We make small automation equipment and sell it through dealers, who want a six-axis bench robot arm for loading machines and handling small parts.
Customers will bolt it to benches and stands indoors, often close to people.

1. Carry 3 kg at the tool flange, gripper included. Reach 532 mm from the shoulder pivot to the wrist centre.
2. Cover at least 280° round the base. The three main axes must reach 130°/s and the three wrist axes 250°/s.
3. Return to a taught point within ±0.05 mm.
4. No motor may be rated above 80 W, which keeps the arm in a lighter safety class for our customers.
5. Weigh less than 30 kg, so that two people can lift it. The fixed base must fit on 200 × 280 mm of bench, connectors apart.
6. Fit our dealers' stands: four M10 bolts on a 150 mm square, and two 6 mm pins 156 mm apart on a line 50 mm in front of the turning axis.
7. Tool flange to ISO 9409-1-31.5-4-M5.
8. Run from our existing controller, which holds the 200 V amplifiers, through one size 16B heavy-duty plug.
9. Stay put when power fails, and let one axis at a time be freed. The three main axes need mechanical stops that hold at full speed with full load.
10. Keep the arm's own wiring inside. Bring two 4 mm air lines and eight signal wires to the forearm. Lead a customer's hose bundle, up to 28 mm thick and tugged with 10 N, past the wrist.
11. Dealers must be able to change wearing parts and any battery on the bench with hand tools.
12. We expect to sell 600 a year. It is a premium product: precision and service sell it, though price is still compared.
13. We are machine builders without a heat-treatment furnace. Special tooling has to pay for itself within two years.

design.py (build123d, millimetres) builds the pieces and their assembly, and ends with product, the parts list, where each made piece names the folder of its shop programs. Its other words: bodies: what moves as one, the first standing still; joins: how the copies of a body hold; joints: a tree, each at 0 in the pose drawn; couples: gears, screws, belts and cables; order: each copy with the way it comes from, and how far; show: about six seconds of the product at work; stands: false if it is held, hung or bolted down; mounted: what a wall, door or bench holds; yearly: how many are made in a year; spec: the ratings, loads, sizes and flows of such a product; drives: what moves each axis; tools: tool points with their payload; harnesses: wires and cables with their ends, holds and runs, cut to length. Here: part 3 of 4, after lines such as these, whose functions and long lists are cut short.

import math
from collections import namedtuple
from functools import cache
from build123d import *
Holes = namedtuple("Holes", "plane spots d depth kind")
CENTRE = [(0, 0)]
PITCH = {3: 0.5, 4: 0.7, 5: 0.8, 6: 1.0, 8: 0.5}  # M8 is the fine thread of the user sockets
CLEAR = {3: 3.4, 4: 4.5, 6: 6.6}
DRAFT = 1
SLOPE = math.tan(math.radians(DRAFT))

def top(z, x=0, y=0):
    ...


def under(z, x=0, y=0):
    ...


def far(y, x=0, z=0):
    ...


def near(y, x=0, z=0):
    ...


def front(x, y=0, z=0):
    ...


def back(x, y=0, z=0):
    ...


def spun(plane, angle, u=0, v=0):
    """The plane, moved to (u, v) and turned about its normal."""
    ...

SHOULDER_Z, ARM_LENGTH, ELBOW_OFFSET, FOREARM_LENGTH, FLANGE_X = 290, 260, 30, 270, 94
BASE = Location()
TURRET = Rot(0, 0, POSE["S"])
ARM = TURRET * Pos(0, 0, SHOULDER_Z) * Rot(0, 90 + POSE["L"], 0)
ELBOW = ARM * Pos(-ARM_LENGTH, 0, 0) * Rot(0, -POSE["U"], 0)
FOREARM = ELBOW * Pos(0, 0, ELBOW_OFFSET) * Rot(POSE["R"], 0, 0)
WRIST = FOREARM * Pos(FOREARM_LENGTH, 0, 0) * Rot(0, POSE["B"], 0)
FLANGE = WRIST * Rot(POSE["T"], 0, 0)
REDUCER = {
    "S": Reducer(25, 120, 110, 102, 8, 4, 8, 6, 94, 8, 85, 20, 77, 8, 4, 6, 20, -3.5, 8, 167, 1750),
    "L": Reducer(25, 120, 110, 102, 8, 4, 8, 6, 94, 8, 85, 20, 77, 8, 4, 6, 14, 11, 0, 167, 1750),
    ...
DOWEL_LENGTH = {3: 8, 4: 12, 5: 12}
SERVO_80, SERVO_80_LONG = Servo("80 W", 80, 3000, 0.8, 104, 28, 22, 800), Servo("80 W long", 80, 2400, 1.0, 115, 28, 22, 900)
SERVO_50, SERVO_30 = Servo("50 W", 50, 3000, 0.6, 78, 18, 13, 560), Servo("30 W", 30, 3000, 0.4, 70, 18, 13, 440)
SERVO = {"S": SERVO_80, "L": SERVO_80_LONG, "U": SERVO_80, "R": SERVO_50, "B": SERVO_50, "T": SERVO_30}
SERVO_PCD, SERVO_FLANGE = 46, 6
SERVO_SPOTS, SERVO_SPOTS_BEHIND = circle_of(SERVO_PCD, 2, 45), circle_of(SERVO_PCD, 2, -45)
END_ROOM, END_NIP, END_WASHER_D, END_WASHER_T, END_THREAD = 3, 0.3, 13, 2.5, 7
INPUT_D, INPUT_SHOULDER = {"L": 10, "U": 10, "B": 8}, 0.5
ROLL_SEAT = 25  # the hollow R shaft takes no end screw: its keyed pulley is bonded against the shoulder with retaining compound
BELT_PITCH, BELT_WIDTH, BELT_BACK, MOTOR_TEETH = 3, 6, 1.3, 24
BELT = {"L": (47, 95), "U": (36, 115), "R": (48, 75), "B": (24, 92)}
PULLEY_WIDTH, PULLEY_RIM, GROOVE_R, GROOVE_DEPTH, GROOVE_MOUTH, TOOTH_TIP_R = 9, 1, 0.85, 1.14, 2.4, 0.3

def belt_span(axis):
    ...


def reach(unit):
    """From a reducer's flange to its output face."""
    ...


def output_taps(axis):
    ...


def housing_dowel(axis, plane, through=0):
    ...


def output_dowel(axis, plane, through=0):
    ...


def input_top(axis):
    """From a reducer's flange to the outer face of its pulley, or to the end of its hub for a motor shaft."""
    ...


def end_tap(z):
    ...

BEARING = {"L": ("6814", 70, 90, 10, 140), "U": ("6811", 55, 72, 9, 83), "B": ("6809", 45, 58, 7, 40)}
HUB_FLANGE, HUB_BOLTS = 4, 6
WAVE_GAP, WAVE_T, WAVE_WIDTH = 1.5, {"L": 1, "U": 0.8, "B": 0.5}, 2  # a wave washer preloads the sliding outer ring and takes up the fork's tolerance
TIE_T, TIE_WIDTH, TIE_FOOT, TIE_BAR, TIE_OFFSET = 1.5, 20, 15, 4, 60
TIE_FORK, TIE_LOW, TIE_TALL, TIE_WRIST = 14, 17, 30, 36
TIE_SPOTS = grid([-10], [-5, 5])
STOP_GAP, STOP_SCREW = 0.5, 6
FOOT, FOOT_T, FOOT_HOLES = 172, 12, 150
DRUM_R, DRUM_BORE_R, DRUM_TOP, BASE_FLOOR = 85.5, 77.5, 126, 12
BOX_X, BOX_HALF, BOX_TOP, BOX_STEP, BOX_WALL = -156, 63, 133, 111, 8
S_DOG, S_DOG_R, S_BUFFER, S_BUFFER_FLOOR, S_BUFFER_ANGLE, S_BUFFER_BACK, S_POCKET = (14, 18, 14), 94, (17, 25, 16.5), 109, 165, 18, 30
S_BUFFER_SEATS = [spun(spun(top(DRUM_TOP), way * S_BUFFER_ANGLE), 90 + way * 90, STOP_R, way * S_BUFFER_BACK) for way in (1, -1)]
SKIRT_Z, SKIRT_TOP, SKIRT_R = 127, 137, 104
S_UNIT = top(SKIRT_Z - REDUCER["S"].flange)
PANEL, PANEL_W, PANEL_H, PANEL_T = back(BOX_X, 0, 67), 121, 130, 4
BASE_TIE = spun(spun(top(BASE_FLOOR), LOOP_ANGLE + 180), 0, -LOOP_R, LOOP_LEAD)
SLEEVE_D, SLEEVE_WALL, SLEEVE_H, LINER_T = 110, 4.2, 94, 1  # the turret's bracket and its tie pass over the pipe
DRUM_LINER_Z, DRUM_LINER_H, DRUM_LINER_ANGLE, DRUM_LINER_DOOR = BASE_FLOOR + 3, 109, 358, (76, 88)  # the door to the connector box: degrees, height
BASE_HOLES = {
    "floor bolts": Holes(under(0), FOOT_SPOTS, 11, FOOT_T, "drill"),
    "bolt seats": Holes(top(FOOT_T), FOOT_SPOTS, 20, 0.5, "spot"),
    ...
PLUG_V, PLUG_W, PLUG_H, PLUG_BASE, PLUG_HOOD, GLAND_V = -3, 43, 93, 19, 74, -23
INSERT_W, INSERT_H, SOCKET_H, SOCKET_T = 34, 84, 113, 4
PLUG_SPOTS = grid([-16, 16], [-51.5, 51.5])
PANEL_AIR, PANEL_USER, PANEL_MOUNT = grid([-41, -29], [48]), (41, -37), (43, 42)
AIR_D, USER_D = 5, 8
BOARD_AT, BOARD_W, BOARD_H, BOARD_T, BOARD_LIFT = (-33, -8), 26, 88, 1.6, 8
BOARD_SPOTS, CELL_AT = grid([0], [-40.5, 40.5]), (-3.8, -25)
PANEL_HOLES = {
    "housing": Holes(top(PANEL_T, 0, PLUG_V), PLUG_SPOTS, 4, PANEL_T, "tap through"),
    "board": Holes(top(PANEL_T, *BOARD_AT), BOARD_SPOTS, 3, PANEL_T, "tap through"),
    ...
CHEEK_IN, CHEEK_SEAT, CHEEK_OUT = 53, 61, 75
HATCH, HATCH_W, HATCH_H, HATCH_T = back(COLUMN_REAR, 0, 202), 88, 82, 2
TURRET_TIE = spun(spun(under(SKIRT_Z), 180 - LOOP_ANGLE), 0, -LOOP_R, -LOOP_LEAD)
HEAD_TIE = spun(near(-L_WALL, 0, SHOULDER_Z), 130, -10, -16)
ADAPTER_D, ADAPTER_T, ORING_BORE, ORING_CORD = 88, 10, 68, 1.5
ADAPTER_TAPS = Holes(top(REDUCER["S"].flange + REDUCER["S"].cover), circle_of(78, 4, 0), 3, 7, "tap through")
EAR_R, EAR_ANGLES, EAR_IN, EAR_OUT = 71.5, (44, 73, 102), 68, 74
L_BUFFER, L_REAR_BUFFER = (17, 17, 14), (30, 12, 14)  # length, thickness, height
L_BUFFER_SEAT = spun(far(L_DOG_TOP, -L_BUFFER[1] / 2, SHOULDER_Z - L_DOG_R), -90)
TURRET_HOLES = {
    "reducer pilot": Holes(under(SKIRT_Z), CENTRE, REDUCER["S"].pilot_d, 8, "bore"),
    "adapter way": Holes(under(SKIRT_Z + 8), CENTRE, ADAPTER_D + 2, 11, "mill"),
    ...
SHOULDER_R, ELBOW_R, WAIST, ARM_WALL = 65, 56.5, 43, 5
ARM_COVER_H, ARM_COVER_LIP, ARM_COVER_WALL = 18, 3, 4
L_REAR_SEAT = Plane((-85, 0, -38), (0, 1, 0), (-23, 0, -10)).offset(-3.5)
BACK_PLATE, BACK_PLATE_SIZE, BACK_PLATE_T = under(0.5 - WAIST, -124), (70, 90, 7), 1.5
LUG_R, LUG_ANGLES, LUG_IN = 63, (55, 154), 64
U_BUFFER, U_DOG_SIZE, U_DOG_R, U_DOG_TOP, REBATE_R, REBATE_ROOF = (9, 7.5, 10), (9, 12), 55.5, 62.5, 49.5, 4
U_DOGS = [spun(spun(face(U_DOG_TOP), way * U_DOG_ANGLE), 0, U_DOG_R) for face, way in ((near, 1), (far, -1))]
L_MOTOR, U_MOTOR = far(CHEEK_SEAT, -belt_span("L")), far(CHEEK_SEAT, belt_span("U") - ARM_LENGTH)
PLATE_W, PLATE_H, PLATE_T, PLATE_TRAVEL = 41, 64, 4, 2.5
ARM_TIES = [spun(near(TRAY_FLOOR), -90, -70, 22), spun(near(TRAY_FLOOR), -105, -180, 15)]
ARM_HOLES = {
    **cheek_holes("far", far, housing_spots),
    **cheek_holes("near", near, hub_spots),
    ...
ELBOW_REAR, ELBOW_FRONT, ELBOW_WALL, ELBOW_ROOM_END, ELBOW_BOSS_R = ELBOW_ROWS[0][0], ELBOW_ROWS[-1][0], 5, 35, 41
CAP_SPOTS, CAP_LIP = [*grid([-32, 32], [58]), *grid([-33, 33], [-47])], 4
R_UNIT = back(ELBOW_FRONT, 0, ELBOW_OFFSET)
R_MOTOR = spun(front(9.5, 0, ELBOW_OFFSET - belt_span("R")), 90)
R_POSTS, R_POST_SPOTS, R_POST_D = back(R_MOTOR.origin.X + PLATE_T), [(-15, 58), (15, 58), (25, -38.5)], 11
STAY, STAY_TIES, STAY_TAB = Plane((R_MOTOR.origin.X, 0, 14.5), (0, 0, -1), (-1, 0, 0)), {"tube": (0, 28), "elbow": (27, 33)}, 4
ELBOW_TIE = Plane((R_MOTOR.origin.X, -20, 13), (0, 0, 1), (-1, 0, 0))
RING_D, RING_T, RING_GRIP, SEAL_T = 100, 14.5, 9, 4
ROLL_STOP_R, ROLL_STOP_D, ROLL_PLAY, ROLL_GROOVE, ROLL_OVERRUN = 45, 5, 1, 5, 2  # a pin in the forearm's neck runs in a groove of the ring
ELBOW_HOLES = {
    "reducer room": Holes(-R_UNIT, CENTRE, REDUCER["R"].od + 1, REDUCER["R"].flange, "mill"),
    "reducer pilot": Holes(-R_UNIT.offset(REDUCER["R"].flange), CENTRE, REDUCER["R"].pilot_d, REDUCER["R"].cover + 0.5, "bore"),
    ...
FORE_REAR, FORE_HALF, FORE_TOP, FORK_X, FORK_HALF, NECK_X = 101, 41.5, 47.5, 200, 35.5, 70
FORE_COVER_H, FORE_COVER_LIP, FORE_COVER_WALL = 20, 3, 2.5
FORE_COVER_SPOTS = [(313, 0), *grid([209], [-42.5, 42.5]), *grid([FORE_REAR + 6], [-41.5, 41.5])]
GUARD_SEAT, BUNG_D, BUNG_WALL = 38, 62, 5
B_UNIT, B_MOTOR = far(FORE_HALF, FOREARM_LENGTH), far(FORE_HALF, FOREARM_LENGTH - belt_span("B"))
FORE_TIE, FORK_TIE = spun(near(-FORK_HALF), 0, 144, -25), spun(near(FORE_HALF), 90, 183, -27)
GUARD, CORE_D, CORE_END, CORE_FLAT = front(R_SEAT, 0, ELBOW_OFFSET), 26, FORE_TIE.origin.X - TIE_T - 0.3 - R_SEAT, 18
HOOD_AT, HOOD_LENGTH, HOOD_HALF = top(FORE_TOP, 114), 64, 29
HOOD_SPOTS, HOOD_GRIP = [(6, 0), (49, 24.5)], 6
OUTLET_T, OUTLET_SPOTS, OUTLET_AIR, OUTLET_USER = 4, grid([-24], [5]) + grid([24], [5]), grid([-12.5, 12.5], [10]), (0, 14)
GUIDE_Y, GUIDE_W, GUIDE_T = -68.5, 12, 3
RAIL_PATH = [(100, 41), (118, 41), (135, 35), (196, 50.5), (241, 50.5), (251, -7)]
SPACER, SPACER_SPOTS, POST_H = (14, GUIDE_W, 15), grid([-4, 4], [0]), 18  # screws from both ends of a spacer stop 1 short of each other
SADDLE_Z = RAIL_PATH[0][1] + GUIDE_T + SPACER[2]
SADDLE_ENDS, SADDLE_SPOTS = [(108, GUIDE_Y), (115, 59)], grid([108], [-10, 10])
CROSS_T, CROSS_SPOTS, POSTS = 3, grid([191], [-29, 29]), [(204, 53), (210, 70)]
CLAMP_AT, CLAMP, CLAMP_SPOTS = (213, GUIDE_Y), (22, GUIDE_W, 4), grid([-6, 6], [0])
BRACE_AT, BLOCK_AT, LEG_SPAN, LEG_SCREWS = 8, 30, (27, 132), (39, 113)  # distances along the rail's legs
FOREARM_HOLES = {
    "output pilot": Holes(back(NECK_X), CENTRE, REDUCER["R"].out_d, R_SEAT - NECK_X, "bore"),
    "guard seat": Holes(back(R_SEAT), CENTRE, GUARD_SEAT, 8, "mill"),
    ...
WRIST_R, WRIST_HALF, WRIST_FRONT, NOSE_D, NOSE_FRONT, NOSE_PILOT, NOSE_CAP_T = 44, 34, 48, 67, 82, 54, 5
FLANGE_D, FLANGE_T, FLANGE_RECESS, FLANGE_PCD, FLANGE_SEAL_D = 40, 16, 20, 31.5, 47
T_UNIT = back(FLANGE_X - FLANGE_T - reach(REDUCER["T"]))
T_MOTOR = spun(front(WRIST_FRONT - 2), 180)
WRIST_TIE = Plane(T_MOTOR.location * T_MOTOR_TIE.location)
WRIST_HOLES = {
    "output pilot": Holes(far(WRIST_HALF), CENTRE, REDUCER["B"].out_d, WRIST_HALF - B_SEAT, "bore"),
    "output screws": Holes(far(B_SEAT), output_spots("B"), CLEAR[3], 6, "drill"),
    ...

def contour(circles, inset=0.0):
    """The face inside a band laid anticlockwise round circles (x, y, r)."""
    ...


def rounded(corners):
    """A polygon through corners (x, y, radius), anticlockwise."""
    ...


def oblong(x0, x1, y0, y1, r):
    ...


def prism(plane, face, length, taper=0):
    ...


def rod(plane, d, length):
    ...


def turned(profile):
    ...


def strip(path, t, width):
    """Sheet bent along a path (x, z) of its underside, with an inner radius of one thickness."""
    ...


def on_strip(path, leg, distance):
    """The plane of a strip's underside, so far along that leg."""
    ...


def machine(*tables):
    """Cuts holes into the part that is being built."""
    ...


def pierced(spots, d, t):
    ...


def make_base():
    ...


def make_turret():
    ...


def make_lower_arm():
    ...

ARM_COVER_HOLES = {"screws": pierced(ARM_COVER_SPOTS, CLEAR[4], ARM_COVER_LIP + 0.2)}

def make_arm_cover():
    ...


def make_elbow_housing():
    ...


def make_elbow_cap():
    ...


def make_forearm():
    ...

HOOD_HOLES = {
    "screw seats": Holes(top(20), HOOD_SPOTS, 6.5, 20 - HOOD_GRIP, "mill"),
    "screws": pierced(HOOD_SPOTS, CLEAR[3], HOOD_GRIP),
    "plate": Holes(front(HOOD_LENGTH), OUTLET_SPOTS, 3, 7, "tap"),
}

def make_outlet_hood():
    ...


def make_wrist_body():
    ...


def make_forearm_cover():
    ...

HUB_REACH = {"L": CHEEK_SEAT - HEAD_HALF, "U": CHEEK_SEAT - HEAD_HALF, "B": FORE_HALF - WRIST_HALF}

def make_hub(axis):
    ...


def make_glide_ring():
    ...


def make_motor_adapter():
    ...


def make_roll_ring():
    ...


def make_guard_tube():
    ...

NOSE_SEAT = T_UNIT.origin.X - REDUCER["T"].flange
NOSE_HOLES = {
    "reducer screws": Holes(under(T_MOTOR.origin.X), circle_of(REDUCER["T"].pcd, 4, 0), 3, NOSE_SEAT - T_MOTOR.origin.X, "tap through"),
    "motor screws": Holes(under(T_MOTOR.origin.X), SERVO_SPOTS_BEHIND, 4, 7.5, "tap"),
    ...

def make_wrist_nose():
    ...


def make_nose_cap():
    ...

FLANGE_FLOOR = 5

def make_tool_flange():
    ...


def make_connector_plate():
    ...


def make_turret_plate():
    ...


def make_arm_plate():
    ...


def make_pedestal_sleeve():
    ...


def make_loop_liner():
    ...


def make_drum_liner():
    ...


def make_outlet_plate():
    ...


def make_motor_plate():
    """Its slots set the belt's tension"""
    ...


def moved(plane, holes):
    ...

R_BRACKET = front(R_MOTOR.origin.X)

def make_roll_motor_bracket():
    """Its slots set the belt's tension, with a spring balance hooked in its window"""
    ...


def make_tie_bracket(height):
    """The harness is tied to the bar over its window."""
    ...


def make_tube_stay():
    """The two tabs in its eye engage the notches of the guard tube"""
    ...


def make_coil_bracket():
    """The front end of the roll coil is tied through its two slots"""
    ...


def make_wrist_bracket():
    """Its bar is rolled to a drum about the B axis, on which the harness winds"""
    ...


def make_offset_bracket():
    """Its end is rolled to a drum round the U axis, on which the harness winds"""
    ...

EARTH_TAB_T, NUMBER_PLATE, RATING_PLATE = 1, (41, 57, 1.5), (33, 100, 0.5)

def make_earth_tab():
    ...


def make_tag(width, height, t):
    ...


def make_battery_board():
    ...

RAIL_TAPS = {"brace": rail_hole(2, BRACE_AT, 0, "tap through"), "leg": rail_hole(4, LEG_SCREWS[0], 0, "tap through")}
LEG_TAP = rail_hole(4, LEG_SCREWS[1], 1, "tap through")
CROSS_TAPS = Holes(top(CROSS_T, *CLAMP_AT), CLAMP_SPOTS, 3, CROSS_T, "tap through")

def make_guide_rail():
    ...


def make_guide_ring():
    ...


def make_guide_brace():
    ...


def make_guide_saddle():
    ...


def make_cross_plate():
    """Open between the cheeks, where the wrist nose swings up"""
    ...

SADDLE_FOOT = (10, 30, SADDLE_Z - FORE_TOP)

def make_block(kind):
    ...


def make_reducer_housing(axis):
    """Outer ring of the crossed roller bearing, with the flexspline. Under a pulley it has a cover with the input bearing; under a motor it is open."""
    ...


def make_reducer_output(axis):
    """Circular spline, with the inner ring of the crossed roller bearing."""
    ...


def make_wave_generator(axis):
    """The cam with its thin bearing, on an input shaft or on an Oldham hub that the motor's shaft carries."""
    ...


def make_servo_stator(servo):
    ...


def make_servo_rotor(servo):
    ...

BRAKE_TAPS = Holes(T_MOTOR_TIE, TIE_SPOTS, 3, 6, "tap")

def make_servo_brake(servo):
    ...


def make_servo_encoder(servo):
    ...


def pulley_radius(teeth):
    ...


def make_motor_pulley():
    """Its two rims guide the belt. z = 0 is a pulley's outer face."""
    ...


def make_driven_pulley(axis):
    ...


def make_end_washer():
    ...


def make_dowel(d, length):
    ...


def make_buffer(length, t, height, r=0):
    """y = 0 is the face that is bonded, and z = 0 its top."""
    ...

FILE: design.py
def make_belt(axis):
    """Drawn to the root of its teeth, with the driven pulley at the origin."""
    wheels = [(0, 0, pulley_radius(BELT[axis][0])), (belt_span(axis), 0, pulley_radius(MOTOR_TEETH))]
    with BuildPart() as part:
        with BuildSketch():
            add(contour(wheels, -BELT_BACK))
            add(contour(wheels), mode=Mode.SUBTRACT)
        extrude(amount=BELT_WIDTH / 2, both=True)
    return part.part


def make_bearing_ring(axis, inner):
    _, bore, od, width, _ = BEARING[axis]
    land, face = bore / 2 + (od - bore) / 6 + (0 if inner else 0.04), bore / 2 if inner else od / 2
    profile = [(face, width, 0.3), (face, 0, 0.3), (land, 0), (land, width / 2 - 1.5), (land + 1.5, width / 2), (land, width / 2 + 1.5), (land, width)]
    return turned(profile if inner else profile[::-1])


def make_wave_washer(axis):
    """z = 0 is the bearing's face, on which its crests press."""
    r, t = BEARING[axis][2] / 2 - 0.2, WAVE_T[axis]
    wave = [((k - 2) * (r + 1) / 2, 0.2 - t if k % 2 else -WAVE_GAP) for k in range(5)]
    with BuildPart() as part:
        add(strip(wave, t, 2 * r + 2))
        with BuildSketch():
            Circle(r)
            Circle(r - WAVE_WIDTH, mode=Mode.SUBTRACT)
        extrude(amount=2 * WAVE_GAP, both=True, mode=Mode.INTERSECT)
    return part.part


def make_lip_seal(shaft, od):
    return turned([(od / 2 - 1, 0), (od / 2 + 0.1, 0), (od / 2 + 0.1, SEAL_T), (shaft / 2 + 0.8, SEAL_T), (shaft / 2 - 0.25, 1), (shaft / 2 + 1, 0.8),
                   (shaft / 2 + 1.5, SEAL_T - 1.2), (od / 2 - 1, SEAL_T - 1.2)])


def make_o_ring():
    with BuildPart() as part:
        Torus((ORING_BORE + ORING_CORD) / 2, ORING_CORD / 2)
    return part.part


def make_bung():
    """Its groove and lips take up the tolerance of the cast hole"""
    r, groove = BUNG_D / 2, BUNG_WALL + 1.5
    return turned([(0, 0), (r - 4, 0), (r - 4, -groove - 2), (r, -groove - 2), (r + 2, -groove), (r + 0.8, -groove), (r + 0.8, 0), (r + 2.5, 0), (r + 2.5, 1.5, 0.8), (0, 1.5)])


LATCH_V, LATCH_PIN, LATCH_PIVOT, LATCH_D, GASKET_T, GLAND_THREAD = 1, 14, 35, 8, 2, 32
LEVER_T, LEVER_END, CLIP_WIRE = 2, 84, 2


def make_lever_pin():
    return turned([(0, 0), (LATCH_D / 2, 0), (LATCH_D / 2, 3), (5, 3), (5, 5, 0.5), (0, 5)])


def make_socket_housing():
    with BuildPart() as part:
        with BuildSketch():
            RectangleRounded(PLUG_W, PLUG_H, 4)
        extrude(amount=PLUG_BASE)
        with BuildSketch():
            RectangleRounded(PLUG_W, SOCKET_H, 4)
        extrude(amount=SOCKET_T)
        with BuildSketch():
            RectangleRounded(INSERT_W, INSERT_H, 2)
        extrude(amount=PLUG_BASE, mode=Mode.SUBTRACT)
        machine(pierced(PLUG_SPOTS, CLEAR[4], SOCKET_T))
    return part.part


def make_socket_insert():
    with BuildPart() as part:
        with BuildSketch(top(-PANEL_T - 4)):
            RectangleRounded(INSERT_W, INSERT_H, 2)
        extrude(amount=PLUG_BASE + 18)
    return part.part


def make_plug_gasket():
    with BuildPart() as part:
        with BuildSketch(top(PLUG_BASE)):
            RectangleRounded(PLUG_W, PLUG_H, 4)
            RectangleRounded(INSERT_W, INSERT_H, 2, mode=Mode.SUBTRACT)
        extrude(amount=GASKET_T)
    return part.part


def make_plug_hood():
    foot, end, half = PLUG_BASE + GASKET_T, PLUG_BASE + PLUG_HOOD, PLUG_H / 2
    side = [(-half, foot, 0), (half, foot, 0), (half, 52, 8), (30, 70, 60), (-6, 84, 6), (-7, end, 0), (-half, end, 0)]
    room = [(4 - half, foot + 6, 0), (half - 4, foot + 6, 0), (half - 4, 50, 6), (-8, 79, 0), (10 - half, 79, 0), (4 - half, 64, 0)]
    corners = Pos(0, GLAND_V) * turned([(33, 78), (33, end), (PLUG_W / 2 + 0.2, end)]).split(Plane.XZ)
    with BuildPart() as part:
        add(prism(front(-PLUG_W / 2), rounded(side), PLUG_W))
        fillet([e for e in part.edges() if e.bounding_box().size.X < 0.01 and foot + 0.1 < e.center().Z < end - 0.1], 4)
        add(corners, mode=Mode.SUBTRACT)
        add(prism(front(-PLUG_W / 2 - 0.5), oblong(-26, -17, 43, 72, 0.5), PLUG_W + 1))  # label panels
        add(prism(front(3 - PLUG_W / 2), rounded(room), PLUG_W - 6), mode=Mode.SUBTRACT)
        with BuildSketch(top(foot)):
            RectangleRounded(INSERT_W + 0.1, INSERT_H + 0.1, 2)
        extrude(amount=6, mode=Mode.SUBTRACT)
        machine(Holes(top(end), [(0, GLAND_V)], GLAND_THREAD, 14, "drill"))
    return part.part


def make_plug_lever():
    """Its two hooks draw the hood onto the pins of the housing."""
    cheek = [(-12, 46, 4), (-13, 5, 11), (12, 4, 14), (27, 20, 1), (22, 22, 1), (9, 9.9, 5), (-4.1, 9.9, 4), (-4.1, 18.1, 4), (14, 20, 4), (15, 32, 6), (8, 41, 6),
             (14.5, LEVER_END, 0), (2, LEVER_END, 0), (-3, 50, 3)]
    with BuildPart() as part:
        add(prism(front(PLUG_W / 2 + 0.5, LATCH_V), rounded(cheek), LEVER_T))
        mirror(about=Plane.YZ)
        add(prism(front(-PLUG_W / 2 - 1, LATCH_V), oblong(2, 14, LEVER_END - LEVER_T, LEVER_END, 0), PLUG_W + 2))
        add(prism(near(-LATCH_V - 15), oblong(-10, 10, LEVER_END - LEVER_T, LEVER_END + 10, 1.5), LEVER_T))
        add(rod(front(-PLUG_W, LATCH_V, LATCH_PIVOT), LATCH_D, 2 * PLUG_W), mode=Mode.SUBTRACT)
    return part.part


def make_lever_clip():
    with BuildPart() as part:
        with BuildLine(Plane.YZ):
            leg = Line((7, 47.5), (-4, 47.5))
            TangentArc(leg @ 1, (-4, 37.5), tangent=leg % 1)
        with BuildSketch(far(7, 0, 47.5)):
            Circle(CLIP_WIRE / 2)
        sweep()
    return part.part

def make_lever_catch():
    with BuildPart() as part:
        add(prism(front(-4, 0, LEVER_END), rounded([(3, 0, 0), (11, 0, 0), (7, 9, 2), (6, 21, 1), (3, 21, 1)]), 8))
    return part.part


GLAND_LENGTH, CABLE_D = 19, 22


def make_gland():
    with BuildPart() as part:
        with BuildSketch(top(0), top(8)):
            RegularPolygon(19.5, 6, major_radius=False, rotation=30)
        extrude(amount=6)
        add(turned([(0, -8), (GLAND_THREAD / 2, -8), (GLAND_THREAD / 2, 0), (18.5, 0), (18.5, GLAND_LENGTH, 3), (0, GLAND_LENGTH)]))
        machine(Holes(top(GLAND_LENGTH), CENTRE, CABLE_D, GLAND_LENGTH + 8, "drill"))
    return part.part


def make_cable_end():
    return turned([(0, -8), (CABLE_D / 2, -8), (CABLE_D / 2, GLAND_LENGTH + 3), (8, GLAND_LENGTH + 15, 2), (0, GLAND_LENGTH + 15)])


UNION_TAIL, USER_TAIL = 9, 7


def make_air_union():
    with BuildPart() as part:
        with BuildSketch(top(0), top(7)):
            RegularPolygon(4, 6, major_radius=False)
        extrude(amount=5.5)
        add(turned([(0, -UNION_TAIL), (1.5, -UNION_TAIL), (1.5, -4), (AIR_D / 2, -4), (AIR_D / 2, 0), (3.2, 0), (3.2, 13.5, 0.5), (0, 13.5)]))
        machine(Holes(top(13.5), CENTRE, 2, 13.5 + UNION_TAIL, "drill"))
    return part.part


def make_user_socket():
    return turned([(0, -USER_TAIL), (USER_D / 2, -USER_TAIL, 0.5), (USER_D / 2, 0), (6.5, 0), (6.5, 3), (5, 3), (5, 4), (6, 4), (6, 11, 1), (0, 11)])


MOUNT_H = 7


def make_tie_mount():
    with BuildPart() as part:
        add([prism(Plane.XY, oblong(-7, 7, -5, 5, 1), 1.5), prism(Plane.XY, oblong(-5, 5, -3, 3, 1), MOUNT_H)])
        add(prism(top(2.5), oblong(-3, 3, -4, 4, 0), 3), mode=Mode.SUBTRACT)
    return part.part


WASHER_T, LOCK_WASHER_T, LUG_T = 1.6, 0.5, 0.8


def make_washer(bore, od, t):
    return turned([(bore / 2, 0), (od / 2, 0), (od / 2, t), (bore / 2, t)])


def make_spring_washer():
    """Drawn as its bolt has pressed it flat."""
    with BuildPart() as part:
        add(make_washer(6.1, 11.8, WASHER_T))
        add(prism(Plane.XY, oblong(0, 7, -0.4, 0.4, 0), WASHER_T), mode=Mode.SUBTRACT)
    return part.part


def make_board_spacer():
    with BuildPart() as part:
        with BuildSketch():
            RegularPolygon(2.75, 6, major_radius=False)
        extrude(amount=BOARD_LIFT)
        add(rod(under(0), 3, PANEL_T))
        machine(Holes(top(BOARD_LIFT), CENTRE, 3, 6, "drill"))
    return part.part


# Head diameter, head height and key.
HEADS = {("ISO4762", 3): (5.5, 3, 2.5), ("ISO4762", 4): (7, 4, 3), ("ISO4762", 6): (10, 6, 5), ("ISO7380", 3): (5.7, 1.65, 2), ("ISO7380", 4): (7.6, 2.2, 2.5),
         ("ISO7045", 4): (8, 3.1, 0), ("ISO4017", 6): (10, 4, 0), ("ISO4026", 6): (6, 0, 3), ("ISO10642", 3): (6.72, 0, 2)}


def make_screw(standard, d, length):
    head, height, key = HEADS[standard, d]
    neck = [(d / 2, (d - head) / 2), (head / 2, 0)] if standard == "ISO10642" else [(d / 2, 0)]
    with BuildPart() as part:
        add(turned([(0, -length), (d / 2, -length, 0.12 * d), *neck, (0, 0)]))
        if height:
            with BuildSketch():
                RegularPolygon(head / 2, 6, major_radius=False) if standard == "ISO4017" else Circle(head / 2)
            extrude(amount=height)
        if standard in ("ISO7380", "ISO7045"):
            fillet(part.edges().sort_by(Axis.Z)[-1], 0.7 * height)
        if standard != "ISO4017":
            with BuildSketch(top(height)):
                RegularPolygon(key / 2, 6, major_radius=False) if key else [Rectangle(4.4, 1, rotation=a) for a in (0, 90)]
            extrude(amount=-0.45 * d, mode=Mode.SUBTRACT)
    return part.part


# ---------------------------------------------------------------- where things sit

LINKS = {"base": BASE, "turret": TURRET, "lower arm": ARM, "elbow": ELBOW, "forearm": FOREARM, "wrist": WRIST, "flange": FLANGE}
LINK_COPY = dict(zip(LINKS, ("Base-1", "Turret-1", "Lower arm-1", "Elbow housing-1", "Forearm-1", "Wrist body-1", "Tool flange-1")))

# The link that carries reducer housing and motor, their planes on it; the other link, and the output's plane on that.
Drive = namedtuple("Drive", "link unit motor other output")
DRIVE = {
    "S": Drive("turret", S_UNIT, spun(-S_UNIT.offset(ADAPTER_TAPS.plane.origin.Z + ADAPTER_T), 90), "base", S_UNIT),
    "L": Drive("lower arm", far(CHEEK_SEAT), L_MOTOR, "turret", far(CHEEK_SEAT, 0, SHOULDER_Z)),
    "U": Drive("lower arm", far(CHEEK_SEAT, -ARM_LENGTH), U_MOTOR, "elbow", far(CHEEK_SEAT)),
    "R": Drive("elbow", R_UNIT, R_MOTOR, "forearm", back(ELBOW_FRONT)),
    "B": Drive("forearm", B_UNIT, spun(B_MOTOR, -90), "wrist", far(FORE_HALF)),
    "T": Drive("wrist", spun(T_UNIT, 45), T_MOTOR, "flange", T_UNIT),
}
HUB = {"L": near(CHEEK_SEAT), "U": near(CHEEK_SEAT, -ARM_LENGTH), "B": near(FORE_HALF, FOREARM_LENGTH)}
PLUG = spun(PANEL.offset(PANEL_T), 0, 0, PLUG_V)
LEVER_PINS = [PLUG.location * side.location for z in (LATCH_PIN, LATCH_PIVOT) for side in (front(PLUG_W / 2, LATCH_V, z), back(-PLUG_W / 2, LATCH_V, z))]
GLAND = spun(PLUG.offset(PLUG_BASE + PLUG_HOOD), 0, 0, GLAND_V)
BOARD = -spun(PANEL.offset(-BOARD_LIFT), 0, *BOARD_AT)
EARTH = top(FOOT_T, -56, -77)
OUTLET = front(HOOD_AT.origin.X + HOOD_LENGTH, 0, FORE_TOP)
GUIDE = top(0, 0, GUIDE_Y)
RAIL_BLOCK = Plane(GUIDE.location * on_strip(RAIL_PATH, 2, BLOCK_AT).offset(GUIDE_T).location)


def on(link, plane):
    return LINKS[link] * plane.location


TIE_MOUNTS = [on("turret", spun(HATCH.offset(HATCH_T), 90, 32, -11)), on("lower arm", under(-WAIST - 12 * SLOPE, -168, 12 - CHEEK_OUT)) * Rot(-DRAFT, 0, 0),
              on("base", spun(PANEL.offset(PANEL_T), 90, *PANEL_MOUNT))]


def unit_at(axis):
    return on(DRIVE[axis].link, DRIVE[axis].unit)


def output_at(axis):
    return on(DRIVE[axis].other, DRIVE[axis].output)


def motor_at(axis):
    return on(DRIVE[axis].link, DRIVE[axis].motor)


def keyed_at(axis):
    """A wave generator that sits on the key of its motor's shaft."""
    return Plane(unit_at(axis).position, Plane(motor_at(axis)).x_dir, Plane(unit_at(axis)).z_dir).location


def hub_at(axis):
    return on(DRIVE[axis].link, HUB[axis])


def bearing_at(axis):
    return hub_at(axis) * Pos(0, 0, -HUB_REACH[axis] - BEARING[axis][3])


def motor_pulley_at(axis):
    return motor_at(axis) * Pos(0, 0, SERVO[axis].shaft + END_ROOM)


def pulley_at(axis):
    return unit_at(axis) * Pos(0, 0, input_top(axis))


def belt_at(axis):
    motor = Plane(motor_pulley_at(axis)).offset(-PULLEY_WIDTH / 2)
    driven = pulley_at(axis).position.project_to_plane(motor)
    return Plane(driven, motor.origin - driven, motor.z_dir).location


def on_dog(link, seat):
    """A buffer leans with the draft of the dog that it is bonded to."""
    return on(link, seat) * Rot(DRAFT, 0, 0)


# The keyed shaft ends, by body: where the end washer lies.
SHAFT_ENDS = {f"{axis} {'rotor' if axis in BELT else 'input'}": motor_at(axis) * Pos(0, 0, SERVO[axis].shaft + END_NIP) for axis in DRIVE}
SHAFT_ENDS |= {f"{axis} input": pulley_at(axis) * Pos(0, 0, END_NIP - END_ROOM) for axis in INPUT_D}


def from_behind(holes):
    """Through holes, as seen from their other end."""
    return holes._replace(plane=-holes.plane.offset(-holes.depth), spots=[(u, -v) for u, v in holes.spots])


# Each dowel: the pin, its link, its place, and the copy that it is pressed into. That of the R housing goes on into the roll ring.
DOWEL_SIZES = {"Dowel 3x8": (3, DOWEL_LENGTH[3]), "Dowel 4x12": (4, DOWEL_LENGTH[4]), "Dowel 3x18": (3, DOWEL_LENGTH[3] + REDUCER["R"].flange), "Dowel 5x12": (5, DOWEL_LENGTH[5])}
Dowel = namedtuple("Dowel", "piece link place host")


def dowel(link, hole, host, piece=None, depth=0):
    length = DOWEL_LENGTH[hole.d]
    return Dowel(piece or f"Dowel {hole.d}x{length}", link, on(link, hole.plane) * Pos(*hole.spots[0], -(depth or length / 2)), host)


def flange_dowel(axis):
    """The flanges of S and T bear on their links with the motor's side."""
    link, unit, *_ = DRIVE[axis]
    seat = unit if axis in BELT else unit.offset(REDUCER[axis].flange)
    return dowel(link, housing_dowel(axis, seat), "Wrist nose-1" if axis == "T" else LINK_COPY[link], "Dowel 3x18" if axis == "R" else None)


DOWELS = {
    **{f"{a} housing": flange_dowel(a) for a in DRIVE},
    **{f"{a} output": dowel(d.other, output_dowel(a, d.output.offset(-reach(REDUCER[a]))), LINK_COPY[d.other]) for a, d in DRIVE.items()},
    "nose": dowel("wrist", WRIST_HOLES["nose dowel"], "Wrist nose-1"),
    "R stop": dowel("forearm", FOREARM_HOLES["stop pin"]._replace(plane=front(NECK_X), d=ROLL_STOP_D), "Forearm-1", depth=ROLL_GROOVE),
}

# Where the protective conductor is screwed to the connector plate and to each link up to the forearm
BONDS = {"plate": ("base", moved(PANEL, PANEL_HOLES["earth"])), "base": ("base", from_behind(BASE_HOLES["bond"])), "turret": ("turret", from_behind(TURRET_HOLES["bond"])),
         "arm": ("lower arm", ARM_HOLES["bond"]), "elbow": ("elbow", ELBOW_HOLES["bond"]), "forearm": ("forearm", from_behind(FOREARM_HOLES["bond"]))}

SCREW_SIZES = {
    "Screw M3x6": ("ISO4762", 3, 6), "Screw M3x10": ("ISO4762", 3, 10), "Screw M3x12": ("ISO4762", 3, 12),
    "Screw M3x16": ("ISO4762", 3, 16), "Screw M3x20": ("ISO4762", 3, 20), "Screw M3x25": ("ISO4762", 3, 25), "Screw M3x45": ("ISO4762", 3, 45), "Screw M4x8": ("ISO4762", 4, 8),
    "Screw M4x10": ("ISO4762", 4, 10), "Screw M4x12": ("ISO4762", 4, 12), "Screw M4x16": ("ISO4762", 4, 16),
    "Button screw M3x8": ("ISO7380", 3, 8), "Button screw M4x8": ("ISO7380", 4, 8), "Button screw M4x10": ("ISO7380", 4, 10),
    "Cover screw": ("ISO7380", 4, 10), "Pan screw M4x8": ("ISO7045", 4, 8), "Earth bolt": ("ISO4017", 6, 12), "Earth screw": ("ISO7380", 4, 6),
    "End screw": ("ISO10642", 3, 8), "Blanking screw": ("ISO4026", STOP_SCREW, EAR_OUT - LUG_IN),
}

# Each set of screws: the screw, its link, the tapped holes, and what lies between head and thread.
# End screws and the screws of reducers, hubs, motors, stops and hose guide go in with medium threadlocker
# Socket head screws are of class 12.9. On the castings M3 is tightened to 1.3 N m and M4 to 2.7 N m: 150 MPa under the head.
# In the reducers' bolt circles M3 is tightened to 2 N m and M4 to 4.5 N m, crosswise and in three passes.
Screws = namedtuple("Screws", "piece link holes grip")
SCREWS = {
    "S adapter": Screws("Screw M3x16", "turret", moved(S_UNIT, ADAPTER_TAPS), ADAPTER_T),
    "S housing": Screws("Screw M4x16", "turret", TURRET_HOLES["reducer screws"], REDUCER["S"].flange),
    "S output": Screws("Screw M4x16", "base", moved(DRIVE["S"].output, output_taps("S")), 8),
    "U blank": Screws("Blanking screw", "lower arm", ARM_HOLES["elbow stops"], 0),
    "L housing": Screws("Screw M4x16", "lower arm", ARM_HOLES["far L screws"], REDUCER["L"].flange),
    "L output": Screws("Screw M4x16", "turret", moved(DRIVE["L"].output, output_taps("L")), 8),
    "L hub": Screws("Screw M4x10", "lower arm", ARM_HOLES["near L screws"], HUB_FLANGE),
    "U housing": Screws("Screw M3x16", "lower arm", ARM_HOLES["far U screws"], REDUCER["U"].flange),
    "U hub": Screws("Screw M3x10", "lower arm", ARM_HOLES["near U screws"], HUB_FLANGE),
    "R housing": Screws("Screw M3x25", "elbow", ELBOW_HOLES["reducer screws"], REDUCER["R"].flange + RING_GRIP),
    "B housing": Screws("Screw M3x10", "forearm", FOREARM_HOLES["reducer screws"], REDUCER["B"].flange),
    "B hub": Screws("Screw M3x10", "forearm", FOREARM_HOLES["hub screws"], HUB_FLANGE),
    **{f"{a} output": Screws("Screw M3x12", DRIVE[a].other, moved(DRIVE[a].output, output_taps(a)), 6) for a in "URB"},
    **{f"{a} motor": Screws("Screw M4x10", DRIVE[a].link, Holes(-DRIVE[a].motor, SERVO_SPOTS_BEHIND, 4, PLATE_T, "tap through"), SERVO_FLANGE) for a in "LURB"},
    **{f"{a} motor": Screws("Screw M4x12", DRIVE[a].link, Holes(-DRIVE[a].motor, SERVO_SPOTS_BEHIND, 4, 7, "tap"), SERVO_FLANGE) for a in "ST"},
    **{f"{a} plate": Screws("Screw M4x10", "lower arm", ARM_HOLES[f"{a} plate"], PLATE_T) for a in "LU"},
    "R plate": Screws("Screw M4x12", "elbow", ELBOW_HOLES["motor bracket"]._replace(spots=R_POST_SPOTS[2:]), PLATE_T),
    "stay": Screws("Screw M4x12", "elbow", ELBOW_HOLES["motor bracket"]._replace(spots=R_POST_SPOTS[:2]), PLATE_T + TIE_T),
    "arm plate": Screws("Button screw M4x8", "lower arm", ARM_HOLES["back plate"], BACK_PLATE_T),
    "B plate": Screws("Screw M4x10", "forearm", FOREARM_HOLES["motor plate"], PLATE_T),
    "T housing": Screws("Screw M3x12", "wrist", NOSE_HOLES["reducer screws"]._replace(plane=front(NOSE_SEAT)), REDUCER["T"].flange),
    "T output": Screws("Screw M3x10", "flange", moved(T_UNIT, output_taps("T")), FLANGE_FLOOR),
    "nose": Screws("Screw M3x45", "wrist", WRIST_HOLES["nose screws"], NOSE_FRONT - WRIST_FRONT + NOSE_CAP_T - 3),
    **{f"{name} bracket": Screws("Screw M3x6", link, Holes(plane, TIE_SPOTS, 3, 6, "tap"), TIE_T) for name, link, plane in (
        ("base", "base", BASE_TIE), ("loop", "turret", TURRET_TIE), ("head", "turret", HEAD_TIE), ("shoulder", "lower arm", ARM_TIES[0]),
        ("cheek", "lower arm", ARM_TIES[1]), ("elbow", "elbow", ELBOW_TIE), ("forearm", "forearm", FORE_TIE), ("fork", "forearm", FORK_TIE), ("wrist", "wrist", WRIST_TIE))},
    **{f"{side} arm cover": Screws("Cover screw", "lower arm", ARM_HOLES[f"{side} cover"], ARM_COVER_HOLES["screws"].depth) for side in ("near", "far")},
    **{f"{side} forearm cover": Screws("Pan screw M4x8", "forearm", FOREARM_HOLES[f"{side} cover"]._replace(spots=FORE_COVER_SPOTS), FORE_COVER_LIP) for side in ("near", "far")},
    "cap": Screws("Cover screw", "elbow", ELBOW_HOLES["cap"], CAP_LIP),
    "hatch": Screws("Button screw M4x8", "turret", TURRET_HOLES["hatch"], HATCH_T),
    "panel": Screws("Button screw M4x10", "base", BASE_HOLES["panel"], PANEL_T),
    "socket": Screws("Screw M4x8", "base", moved(PANEL, PANEL_HOLES["housing"]), SOCKET_T),
    **{f"{name} bond": Screws("Earth screw", link, holes, LOCK_WASHER_T + LUG_T) for name, (link, holes) in BONDS.items()},
    "board": Screws("Screw M3x6", "base", Holes(BOARD, BOARD_SPOTS, 3, 6, "tap"), BOARD_T),
    "earth": Screws("Earth bolt", "base", Holes(EARTH, CENTRE, 6, FOOT_T, "tap through"), EARTH_TAB_T + 2 * WASHER_T),
    "hood": Screws("Screw M3x12", "forearm", FOREARM_HOLES["hood"], HOOD_GRIP),
    "outlet": Screws("Button screw M3x8", "forearm", moved(HOOD_AT, HOOD_HOLES["plate"]), OUTLET_T),
    "saddle": Screws("Screw M3x20", "forearm", FOREARM_HOLES["saddle"], SADDLE_FOOT[2] + GUIDE_T),
    **{f"{side} saddle end": Screws("Screw M3x10", "forearm", Holes(top(SADDLE_Z, *end), SPACER_SPOTS, 3, SPACER[2], "tap through"), GUIDE_T) for side, end in zip(("near", "far"), SADDLE_ENDS)},
    "cross plate": Screws("Button screw M3x8", "forearm", FOREARM_HOLES["cross plate"], CROSS_T),
    "posts": Screws("Button screw M3x8", "forearm", Holes(under(FORE_TOP + CROSS_T), [(x + u, -y) for x, y in POSTS for u, _ in SPACER_SPOTS], 3, 6, "tap"), CROSS_T),
    "rail end": Screws("Screw M3x10", "forearm", Holes(under(SADDLE_Z - SPACER[2], *SADDLE_ENDS[0]), SPACER_SPOTS, 3, SPACER[2], "tap through"), GUIDE_T),
    "rail block": Screws("Screw M3x10", "forearm", Holes(-RAIL_BLOCK, SPACER_SPOTS, 3, SPACER[2], "tap through"), GUIDE_T),
    "rail clamp": Screws("Screw M3x10", "forearm", moved(top(FORE_TOP), CROSS_TAPS), GUIDE_T + CLAMP[2]),
    "ring leg": Screws("Screw M3x6", "forearm", moved(GUIDE, RAIL_TAPS["leg"]), GUIDE_T),
    "brace top": Screws("Screw M3x6", "forearm", moved(GUIDE, RAIL_TAPS["brace"]), GUIDE_T),
    "brace foot": Screws("Screw M3x6", "forearm", moved(GUIDE, LEG_TAP), GUIDE_T),
}


def screws(piece):
    shape = make_screw(*SCREW_SIZES[piece])
    return [on(s.link, s.holes.plane) * Pos(u, v, s.grip) * shape for s in SCREWS.values() if s.piece == piece for u, v in s.holes.spots]


def dowels(piece):
    return each(make_dowel(*DOWEL_SIZES[piece]), *[d.place for d in DOWELS.values() if d.piece == piece])


def each(shape, *places):
    return [place * shape for place in places]


if __name__ == "__main__":
    arm_motors, wrist_motors = [motor_at(a) for a in "SU"], [motor_at(a) for a in "RB"]
    assembly = Compound(children=[
        BASE * make_base(),  # Base-1
        TURRET * make_turret(),  # Turret-1
        ARM * make_lower_arm(),  # Lower arm-1
        ELBOW * make_elbow_housing(),  # Elbow housing-1
        FOREARM * make_forearm(),  # Forearm-1
        WRIST * make_wrist_body(),  # Wrist body-1
        on("wrist", front(0)) * make_wrist_nose(),  # Wrist nose-1
        on("wrist", front(NOSE_FRONT)) * make_nose_cap(),  # Nose cap-1
        on("flange", front(FLANGE_X - FLANGE_T)) * make_tool_flange(),  # Tool flange-1
        on("elbow", -R_UNIT) * make_roll_ring(),  # Roll ring-1
        *each(make_arm_cover(), on("lower arm", near(CHEEK_OUT)), on("lower arm", far(CHEEK_OUT))),  # Arm cover
        *each(make_forearm_cover(), on("forearm", near(FORE_HALF)), on("forearm", far(FORE_HALF))),  # Forearm cover
        ELBOW * make_elbow_cap(),  # Elbow cap-1
        on("turret", HATCH) * make_turret_plate(),  # Turret plate-1
        on("lower arm", BACK_PLATE) * make_arm_plate(),  # Arm plate-1
        on("forearm", HOOD_AT) * make_outlet_hood(),  # Outlet hood-1
        on("forearm", OUTLET) * make_outlet_plate(),  # Outlet plate-1
        unit_at("S") * make_reducer_housing("S"),  # S reducer housing-1
        output_at("S") * make_reducer_output("S"),  # S reducer output-1
        keyed_at("S") * make_wave_generator("S"),  # S wave generator-1
        unit_at("L") * make_reducer_housing("L"),  # L reducer housing-1
        output_at("L") * make_reducer_output("L"),  # L reducer output-1
        unit_at("L") * make_wave_generator("L"),  # L wave generator-1
        unit_at("U") * make_reducer_housing("U"),  # U reducer housing-1
        output_at("U") * make_reducer_output("U"),  # U reducer output-1
        unit_at("U") * make_wave_generator("U"),  # U wave generator-1
        unit_at("R") * make_reducer_housing("R"),  # R reducer housing-1
        output_at("R") * make_reducer_output("R"),  # R reducer output-1
        unit_at("R") * make_wave_generator("R"),  # R wave generator-1
        unit_at("B") * make_reducer_housing("B"),  # B reducer housing-1
        output_at("B") * make_reducer_output("B"),  # B reducer output-1
        unit_at("B") * make_wave_generator("B"),  # B wave generator-1
        unit_at("T") * make_reducer_housing("T"),  # T reducer housing-1
        output_at("T") * make_reducer_output("T"),  # T reducer output-1
        keyed_at("T") * make_wave_generator("T"),  # T wave generator-1
        *each(make_servo_stator(SERVO_80), *arm_motors),  # Stator 80 W
        *each(make_servo_rotor(SERVO_80), *arm_motors),  # Rotor 80 W
        *each(make_servo_brake(SERVO_80), *arm_motors),  # Brake 80 W
        *each(make_servo_encoder(SERVO_80), *arm_motors),  # Encoder 80 W
        motor_at("L") * make_servo_stator(SERVO_80_LONG),  # Stator 80 W long-1
        motor_at("L") * make_servo_rotor(SERVO_80_LONG),  # Rotor 80 W long-1
        motor_at("L") * make_servo_brake(SERVO_80_LONG),  # Brake 80 W long-1
        motor_at("L") * make_servo_encoder(SERVO_80_LONG),  # Encoder 80 W long-1
        *each(make_servo_stator(SERVO_50), *wrist_motors),  # Stator 50 W
        *each(make_servo_rotor(SERVO_50), *wrist_motors),  # Rotor 50 W
        *each(make_servo_brake(SERVO_50), *wrist_motors),  # Brake 50 W
        *each(make_servo_encoder(SERVO_50), *wrist_motors),  # Encoder 50 W
        motor_at("T") * make_servo_stator(SERVO_30),  # Stator 30 W-1
        motor_at("T") * make_servo_rotor(SERVO_30),  # Rotor 30 W-1
        motor_at("T") * make_servo_brake(SERVO_30),  # Brake 30 W-1
        motor_at("T") * make_servo_encoder(SERVO_30),  # Encoder 30 W-1
        unit_at("S") * ADAPTER_TAPS.plane.location * make_motor_adapter(),  # Motor adapter-1
        unit_at("S") * ADAPTER_TAPS.plane.offset(-0.4 * ORING_CORD).location * make_o_ring(),  # O-ring-1
        *each(make_motor_plate(), on("lower arm", L_MOTOR), on("lower arm", U_MOTOR), on("forearm", B_MOTOR)),  # Motor plate
        on("elbow", R_BRACKET) * make_roll_motor_bracket(),  # Roll motor bracket-1
        on("elbow", STAY) * make_tube_stay(),  # Tube stay-1
        *each(make_motor_pulley(), *map(motor_pulley_at, BELT)),  # Motor pulley
        pulley_at("L") * make_driven_pulley("L"),  # L pulley-1
        pulley_at("U") * make_driven_pulley("U"),  # U pulley-1
        pulley_at("R") * make_driven_pulley("R"),  # R pulley-1
        pulley_at("B") * make_driven_pulley("B"),  # B pulley-1
        *each(make_end_washer(), *SHAFT_ENDS.values()),  # End washer
        *each(make_screw(*SCREW_SIZES["End screw"]), *[place * Pos(0, 0, END_WASHER_T) for place in SHAFT_ENDS.values()]),  # End screw
        *dowels("Dowel 3x8"),  # Dowel 3x8
        *dowels("Dowel 3x18"),  # Dowel 3x18
        *dowels("Dowel 4x12"),  # Dowel 4x12
        *dowels("Dowel 5x12"),  # Dowel 5x12
        *each(make_buffer(*S_BUFFER, 3), *[seat.offset(S_BUFFER_FLOOR + S_BUFFER[2] - DRUM_TOP).location for seat in S_BUFFER_SEATS]),  # S buffer
        on_dog("turret", L_BUFFER_SEAT) * make_buffer(*L_BUFFER),  # L buffer-1
        on("lower arm", L_REAR_SEAT) * make_buffer(*L_REAR_BUFFER),  # L rear buffer-1
        *each(make_buffer(*U_BUFFER), *[on_dog("elbow", spun(spun(dog, a), 0, 0, U_DOG_SIZE[1] / 2)) for dog in U_DOGS for a in (0, 180)]),  # U buffer
        belt_at("L") * make_belt("L"),  # L belt-1
        belt_at("U") * make_belt("U"),  # U belt-1
        belt_at("R") * make_belt("R"),  # R belt-1
        belt_at("B") * make_belt("B"),  # B belt-1
        hub_at("L") * make_hub("L"),  # L hub-1
        bearing_at("L") * make_bearing_ring("L", True),  # L bearing inner ring-1
        bearing_at("L") * make_bearing_ring("L", False),  # L bearing outer ring-1
        bearing_at("L") * make_wave_washer("L"),  # L wave washer-1
        hub_at("U") * make_hub("U"),  # U hub-1
        bearing_at("U") * make_bearing_ring("U", True),  # U bearing inner ring-1
        bearing_at("U") * make_bearing_ring("U", False),  # U bearing outer ring-1
        bearing_at("U") * make_wave_washer("U"),  # U wave washer-1
        hub_at("B") * make_hub("B"),  # B hub-1
        bearing_at("B") * make_bearing_ring("B", True),  # B bearing inner ring-1
        bearing_at("B") * make_bearing_ring("B", False),  # B bearing outer ring-1
        bearing_at("B") * make_wave_washer("B"),  # B wave washer-1
        on("elbow", (-R_UNIT).offset(REDUCER["R"].pilot)) * make_lip_seal(REDUCER["R"].out_d, REDUCER["R"].pilot_d),  # Roll seal-1
        on("wrist", front(NOSE_FRONT + 0.5)) * make_lip_seal(FLANGE_D, FLANGE_SEAL_D),  # Flange seal-1
        hub_at("U") * Pos(0, 0, HUB_FLANGE) * make_glide_ring(),  # Glide ring-1
        on("elbow", GUARD) * make_guard_tube(),  # Guard tube-1
        on("forearm", FORE_TIE) * make_coil_bracket(),  # Coil bracket-1
        Pos(0, 0, BASE_FLOOR + LINER_T) * make_pedestal_sleeve(),  # Pedestal sleeve-1
        Pos(0, 0, DRUM_LINER_Z) * make_drum_liner(),  # Drum liner-1
        *each(make_loop_liner(), on("base", top(BASE_FLOOR)), on("turret", under(SKIRT_Z))),  # Loop liner
        on("forearm", front(FORK_X + 0.6)) * make_bung(),  # Blanking plug-1

        *each(make_tie_bracket(TIE_LOW), on("base", BASE_TIE), on("turret", TURRET_TIE), *[on("lower arm", p) for p in ARM_TIES]),  # Low bracket
        on("turret", HEAD_TIE) * make_tie_bracket(TIE_TALL),  # Tall bracket-1
        on("forearm", FORK_TIE) * make_tie_bracket(TIE_FORK),  # Fork bracket-1
        on("wrist", WRIST_TIE) * make_wrist_bracket(),  # Wrist bracket-1
        on("elbow", ELBOW_TIE) * make_offset_bracket(),  # Offset bracket-1
        *each(make_tie_mount(), *TIE_MOUNTS),  # Tie mount
        PANEL.location * make_connector_plate(),  # Connector plate-1
        PLUG.location * make_socket_housing(),  # Socket housing-1
        PLUG.location * make_socket_insert(),  # Socket insert-1
        PLUG.location * make_plug_gasket(),  # Plug gasket-1
        PLUG.location * make_plug_hood(),  # Plug hood-1
        PLUG.location * make_plug_lever(),  # Plug lever-1
        *each(make_lever_clip(), *[PLUG.location * Pos(way * (PLUG_W / 2 + 0.5 + LEVER_T + CLIP_WIRE / 2), 0) for way in (1, -1)]),  # Lever clip
        PLUG.location * make_lever_catch(),  # Lever catch-1
        *each(make_lever_pin(), *LEVER_PINS),  # Lever pin
        GLAND.location * make_gland(),  # Gland-1
        GLAND.location * make_cable_end(),  # Cable end-1
        *each(make_air_union(), *[PANEL.location * Pos(*p, PANEL_T) for p in PANEL_AIR], *[on("forearm", OUTLET) * Pos(*p, OUTLET_T) for p in OUTLET_AIR]),  # Air union
        *each(make_user_socket(), PANEL.location * Pos(*PANEL_USER, PANEL_T), on("forearm", OUTLET) * Pos(*OUTLET_USER, OUTLET_T)),  # User socket
        BOARD.location * make_battery_board(),  # Battery board-1
        *each(make_board_spacer(), *[BOARD.location * Pos(*p, -BOARD_LIFT) for p in BOARD_SPOTS]),  # Board spacer
        spun(EARTH, -27).location * make_earth_tab(),  # Earth tab-1
        EARTH.offset(EARTH_TAB_T).location * make_washer(6.4, 12, WASHER_T),  # Washer-1
        EARTH.offset(EARTH_TAB_T + WASHER_T).location * make_spring_washer(),  # Spring washer-1
        *each(make_washer(4.3, 8, LOCK_WASHER_T), *[on(link, h.plane) * Pos(*h.spots[0]) for link, h in BONDS.values()]),  # Lock washer
        Pos(BOX_X + 19.5, 0, BOX_TOP) * make_tag(*RATING_PLATE),  # Rating plate-1
        on("lower arm", near(CHEEK_OUT + ARM_COVER_H, -254)) * make_tag(*NUMBER_PLATE),  # Number plate-1
        on("forearm", GUIDE) * make_guide_rail(),  # Guide rail-1
        on("forearm", GUIDE) * make_guide_ring(),  # Guide ring-1
        on("forearm", GUIDE) * make_guide_brace(),  # Guide brace-1
        on("forearm", top(SADDLE_Z)) * make_guide_saddle(),  # Guide saddle-1
        on("forearm", top(FORE_TOP)) * make_cross_plate(),  # Cross plate-1
        *each(make_block("spacer"), *[on("forearm", top(SADDLE_Z - SPACER[2], *p)) for p in SADDLE_ENDS], on("forearm", RAIL_BLOCK)),  # Guide spacer
        on("forearm", top(FORE_TOP + CROSS_T, *POSTS[0])) * make_block("spacer"),  # Short post-1
        on("forearm", top(FORE_TOP + CROSS_T, *POSTS[1])) * make_block("post"),  # Tall post-1
        on("forearm", top(FORE_TOP, SADDLE_SPOTS[0][0])) * make_block("foot"),  # Saddle foot-1
        on("forearm", top(FORE_TOP + CROSS_T + GUIDE_T, *CLAMP_AT)) * make_block("clamp"),  # Rail clamp-1
        *screws("Screw M3x6"),  # Screw M3x6
        *screws("Screw M3x10"),  # Screw M3x10
        *screws("Screw M3x12"),  # Screw M3x12
        *screws("Screw M3x16"),  # Screw M3x16
        *screws("Screw M3x20"),  # Screw M3x20
        *screws("Screw M3x25"),  # Screw M3x25
        *screws("Screw M3x45"),  # Screw M3x45
        *screws("Screw M4x8"),  # Screw M4x8
        *screws("Screw M4x10"),  # Screw M4x10
        *screws("Screw M4x12"),  # Screw M4x12
        *screws("Screw M4x16"),  # Screw M4x16
        *screws("Blanking screw"),  # Blanking screw
        *screws("Button screw M3x8"),  # Button screw M3x8
        *screws("Button screw M4x8"),  # Button screw M4x8
        *screws("Button screw M4x10"),  # Button screw M4x10
        *screws("Cover screw"),  # Cover screw
        *screws("Pan screw M4x8"),  # Pan screw M4x8
        *screws("Earth bolt"),  # Earth bolt
        *screws("Earth screw"),  # Earth screw
    ])

# ---------------------------------------------------------------- pieces

WHITE, BLACK = "#ecece8 paint", "blackened steel"
CAST, BAR, SHEET = "aluminium A356", "aluminium 6061-T6", "steel DC01"
MADE = [
    (CAST, WHITE, ["Base", "Turret", "Lower arm", "Arm cover", "Elbow housing", "Elbow cap", "Forearm", "Outlet hood", "Wrist body"]),
    ("ABS", "#ecece8 plastic", ["Forearm cover"]),
    (BAR, WHITE, ["Roll ring", "Wrist nose", "Nose cap"]),
    (BAR, "aluminium", ["Motor adapter", "L hub", "U hub", "B hub", "Tall post", "Saddle foot", "Rail clamp"]),
    (BAR, "#2a2a2c anodised aluminium", ["Guide spacer"]),
    ("steel C45", "nickel", ["Tool flange"]),
    ("acetal (POM)", "white plastic", ["Guard tube", "Glide ring"]),
    ("PET", "white plastic", ["Drum liner", "Loop liner"]),
    ("PVC", "black plastic", ["Pedestal sleeve"]),
    ("mild steel S235", "zinc steel", ["Connector plate", "Outlet plate", "Motor plate", "Roll motor bracket"]),
    (SHEET, "zinc steel", ["Tube stay", "Coil bracket", "Low bracket", "Tall bracket", "Offset bracket", "Fork bracket", "Wrist bracket", "Earth tab", "Guide saddle"]),
    (SHEET, WHITE, ["Turret plate", "Arm plate"]),
    ("structural steel S355", BLACK, ["Guide rail", "Guide ring", "Guide brace"]),
    ("aluminium 5052-H32", "aluminium", ["Cross plate", "Rating plate", "Number plate"]),
    ("FR4", "green plastic", ["Battery board"]),
]
PIECES = {name: {"folder": name.lower().replace(" ", "_"), "material": material, "finish": finish} for material, finish, names in MADE for name in names}
PIECES["Short post"] = {**PIECES["Guide spacer"], "finish": "aluminium"}


def thread(d, start, end, male=True, pitch=None):
    return {"male": male, "d": d, "pitch": pitch or PITCH[d], "from": list(start), "to": list(end)}


def threads(*tables):
    return [thread(h.d, h.plane.from_local_coords((u, v, 0)), h.plane.from_local_coords((u, v, -h.depth)), False) for h in tables for u, v in h.spots]


def bought(name, material, finish, grams, **more):
    return {"bought": name, "material": material, "finish": finish, "grams": round(grams, 1), **more}


def motor_torque(servo):
    return servo.watts / (servo.rpm * math.tau / 60)


TOP_RPM, BRAKE_FACTOR = 6000, 1.25
for axis, unit in REDUCER.items():
    name = f"strain wave reducer size {unit.size}, {unit.ratio}:1, with sealed crossed roller bearing, dowel holes and "
    name += {0: "keyed input shaft", 8: "Oldham hub for a keyed motor shaft"}.get(unit.bore, "hollow shaft")
    PIECES[f"{axis} reducer housing"] = bought(name, "steel", BLACK, 0.46 * unit.grams, threads=threads(ADAPTER_TAPS) if axis == "S" else [])
    PIECES[f"{axis} reducer output"] = bought(name, "steel", "steel", 0.4 * unit.grams, threads=threads(output_taps(axis)))
    PIECES[f"{axis} wave generator"] = bought(name, "steel", "steel", 0.14 * unit.grams, threads=threads(end_tap(input_top(axis) - END_ROOM)) if axis in INPUT_D else [])
for servo in dict.fromkeys(SERVO.values()):
    name = (f"AC servo motor 200 V {servo.watts} W, {motor_torque(servo):.3f} N m at {servo.rpm} rpm, {TOP_RPM} rpm at most, with keyed shaft, shaft seal, "
            f"24 V brake of {BRAKE_FACTOR * motor_torque(servo):.2f} N m with varistor, and 17-bit absolute encoder")
    PIECES[f"Stator {servo.name}"] = bought(name, "steel", "black paint", 0.5 * servo.grams)
    PIECES[f"Rotor {servo.name}"] = bought(name, "steel", "steel", 0.15 * servo.grams, threads=threads(end_tap(servo.shaft)))
    PIECES[f"Brake {servo.name}"] = bought(name, "steel", "aluminium", 0.27 * servo.grams, threads=threads(BRAKE_TAPS) if servo is SERVO["T"] else [])
    PIECES[f"Encoder {servo.name}"] = bought(name, "PBT-GF30", "black plastic", 0.08 * servo.grams)
for axis, (number, bore, od, width, grams) in BEARING.items():
    for ring, share in (("inner", 0.4), ("outer", 0.6)):
        PIECES[f"{axis} bearing {ring} ring"] = bought(f"sealed ball bearing {number}-2RS, {bore} x {od} x {width}", "steel", "steel", share * grams)
    PIECES[f"{axis} wave washer"] = bought(f"wave washer for a {od} bore, {WAVE_WIDTH} x {WAVE_T[axis]}, four waves, free height 3", "spring steel", "steel", 0.048 * od * WAVE_T[axis], flexible=True)
for axis, (teeth, length) in BELT.items():
    PIECES[f"{axis} belt"] = bought(f"toothed belt {length * BELT_PITCH}-3GT-{BELT_WIDTH}", "rubber CR", "black rubber", length * 0.05)
    bore = f"bore {INPUT_D[axis]} H7 with keyway and counterbore" if axis in INPUT_D else f"bore {ROLL_SEAT} H7 with keyway"
    PIECES[f"{axis} pulley"] = bought(f"timing pulley 3GT, {teeth} teeth, {bore}", "aluminium", "aluminium", {"L": 38, "U": 20, "R": 25, "B": 6}[axis])
CONNECTOR = "heavy-duty connector set size 16B, 72 contacts and earth, 250 V 10 A: bulkhead socket, hood with lever, M32 gland and robot cable"
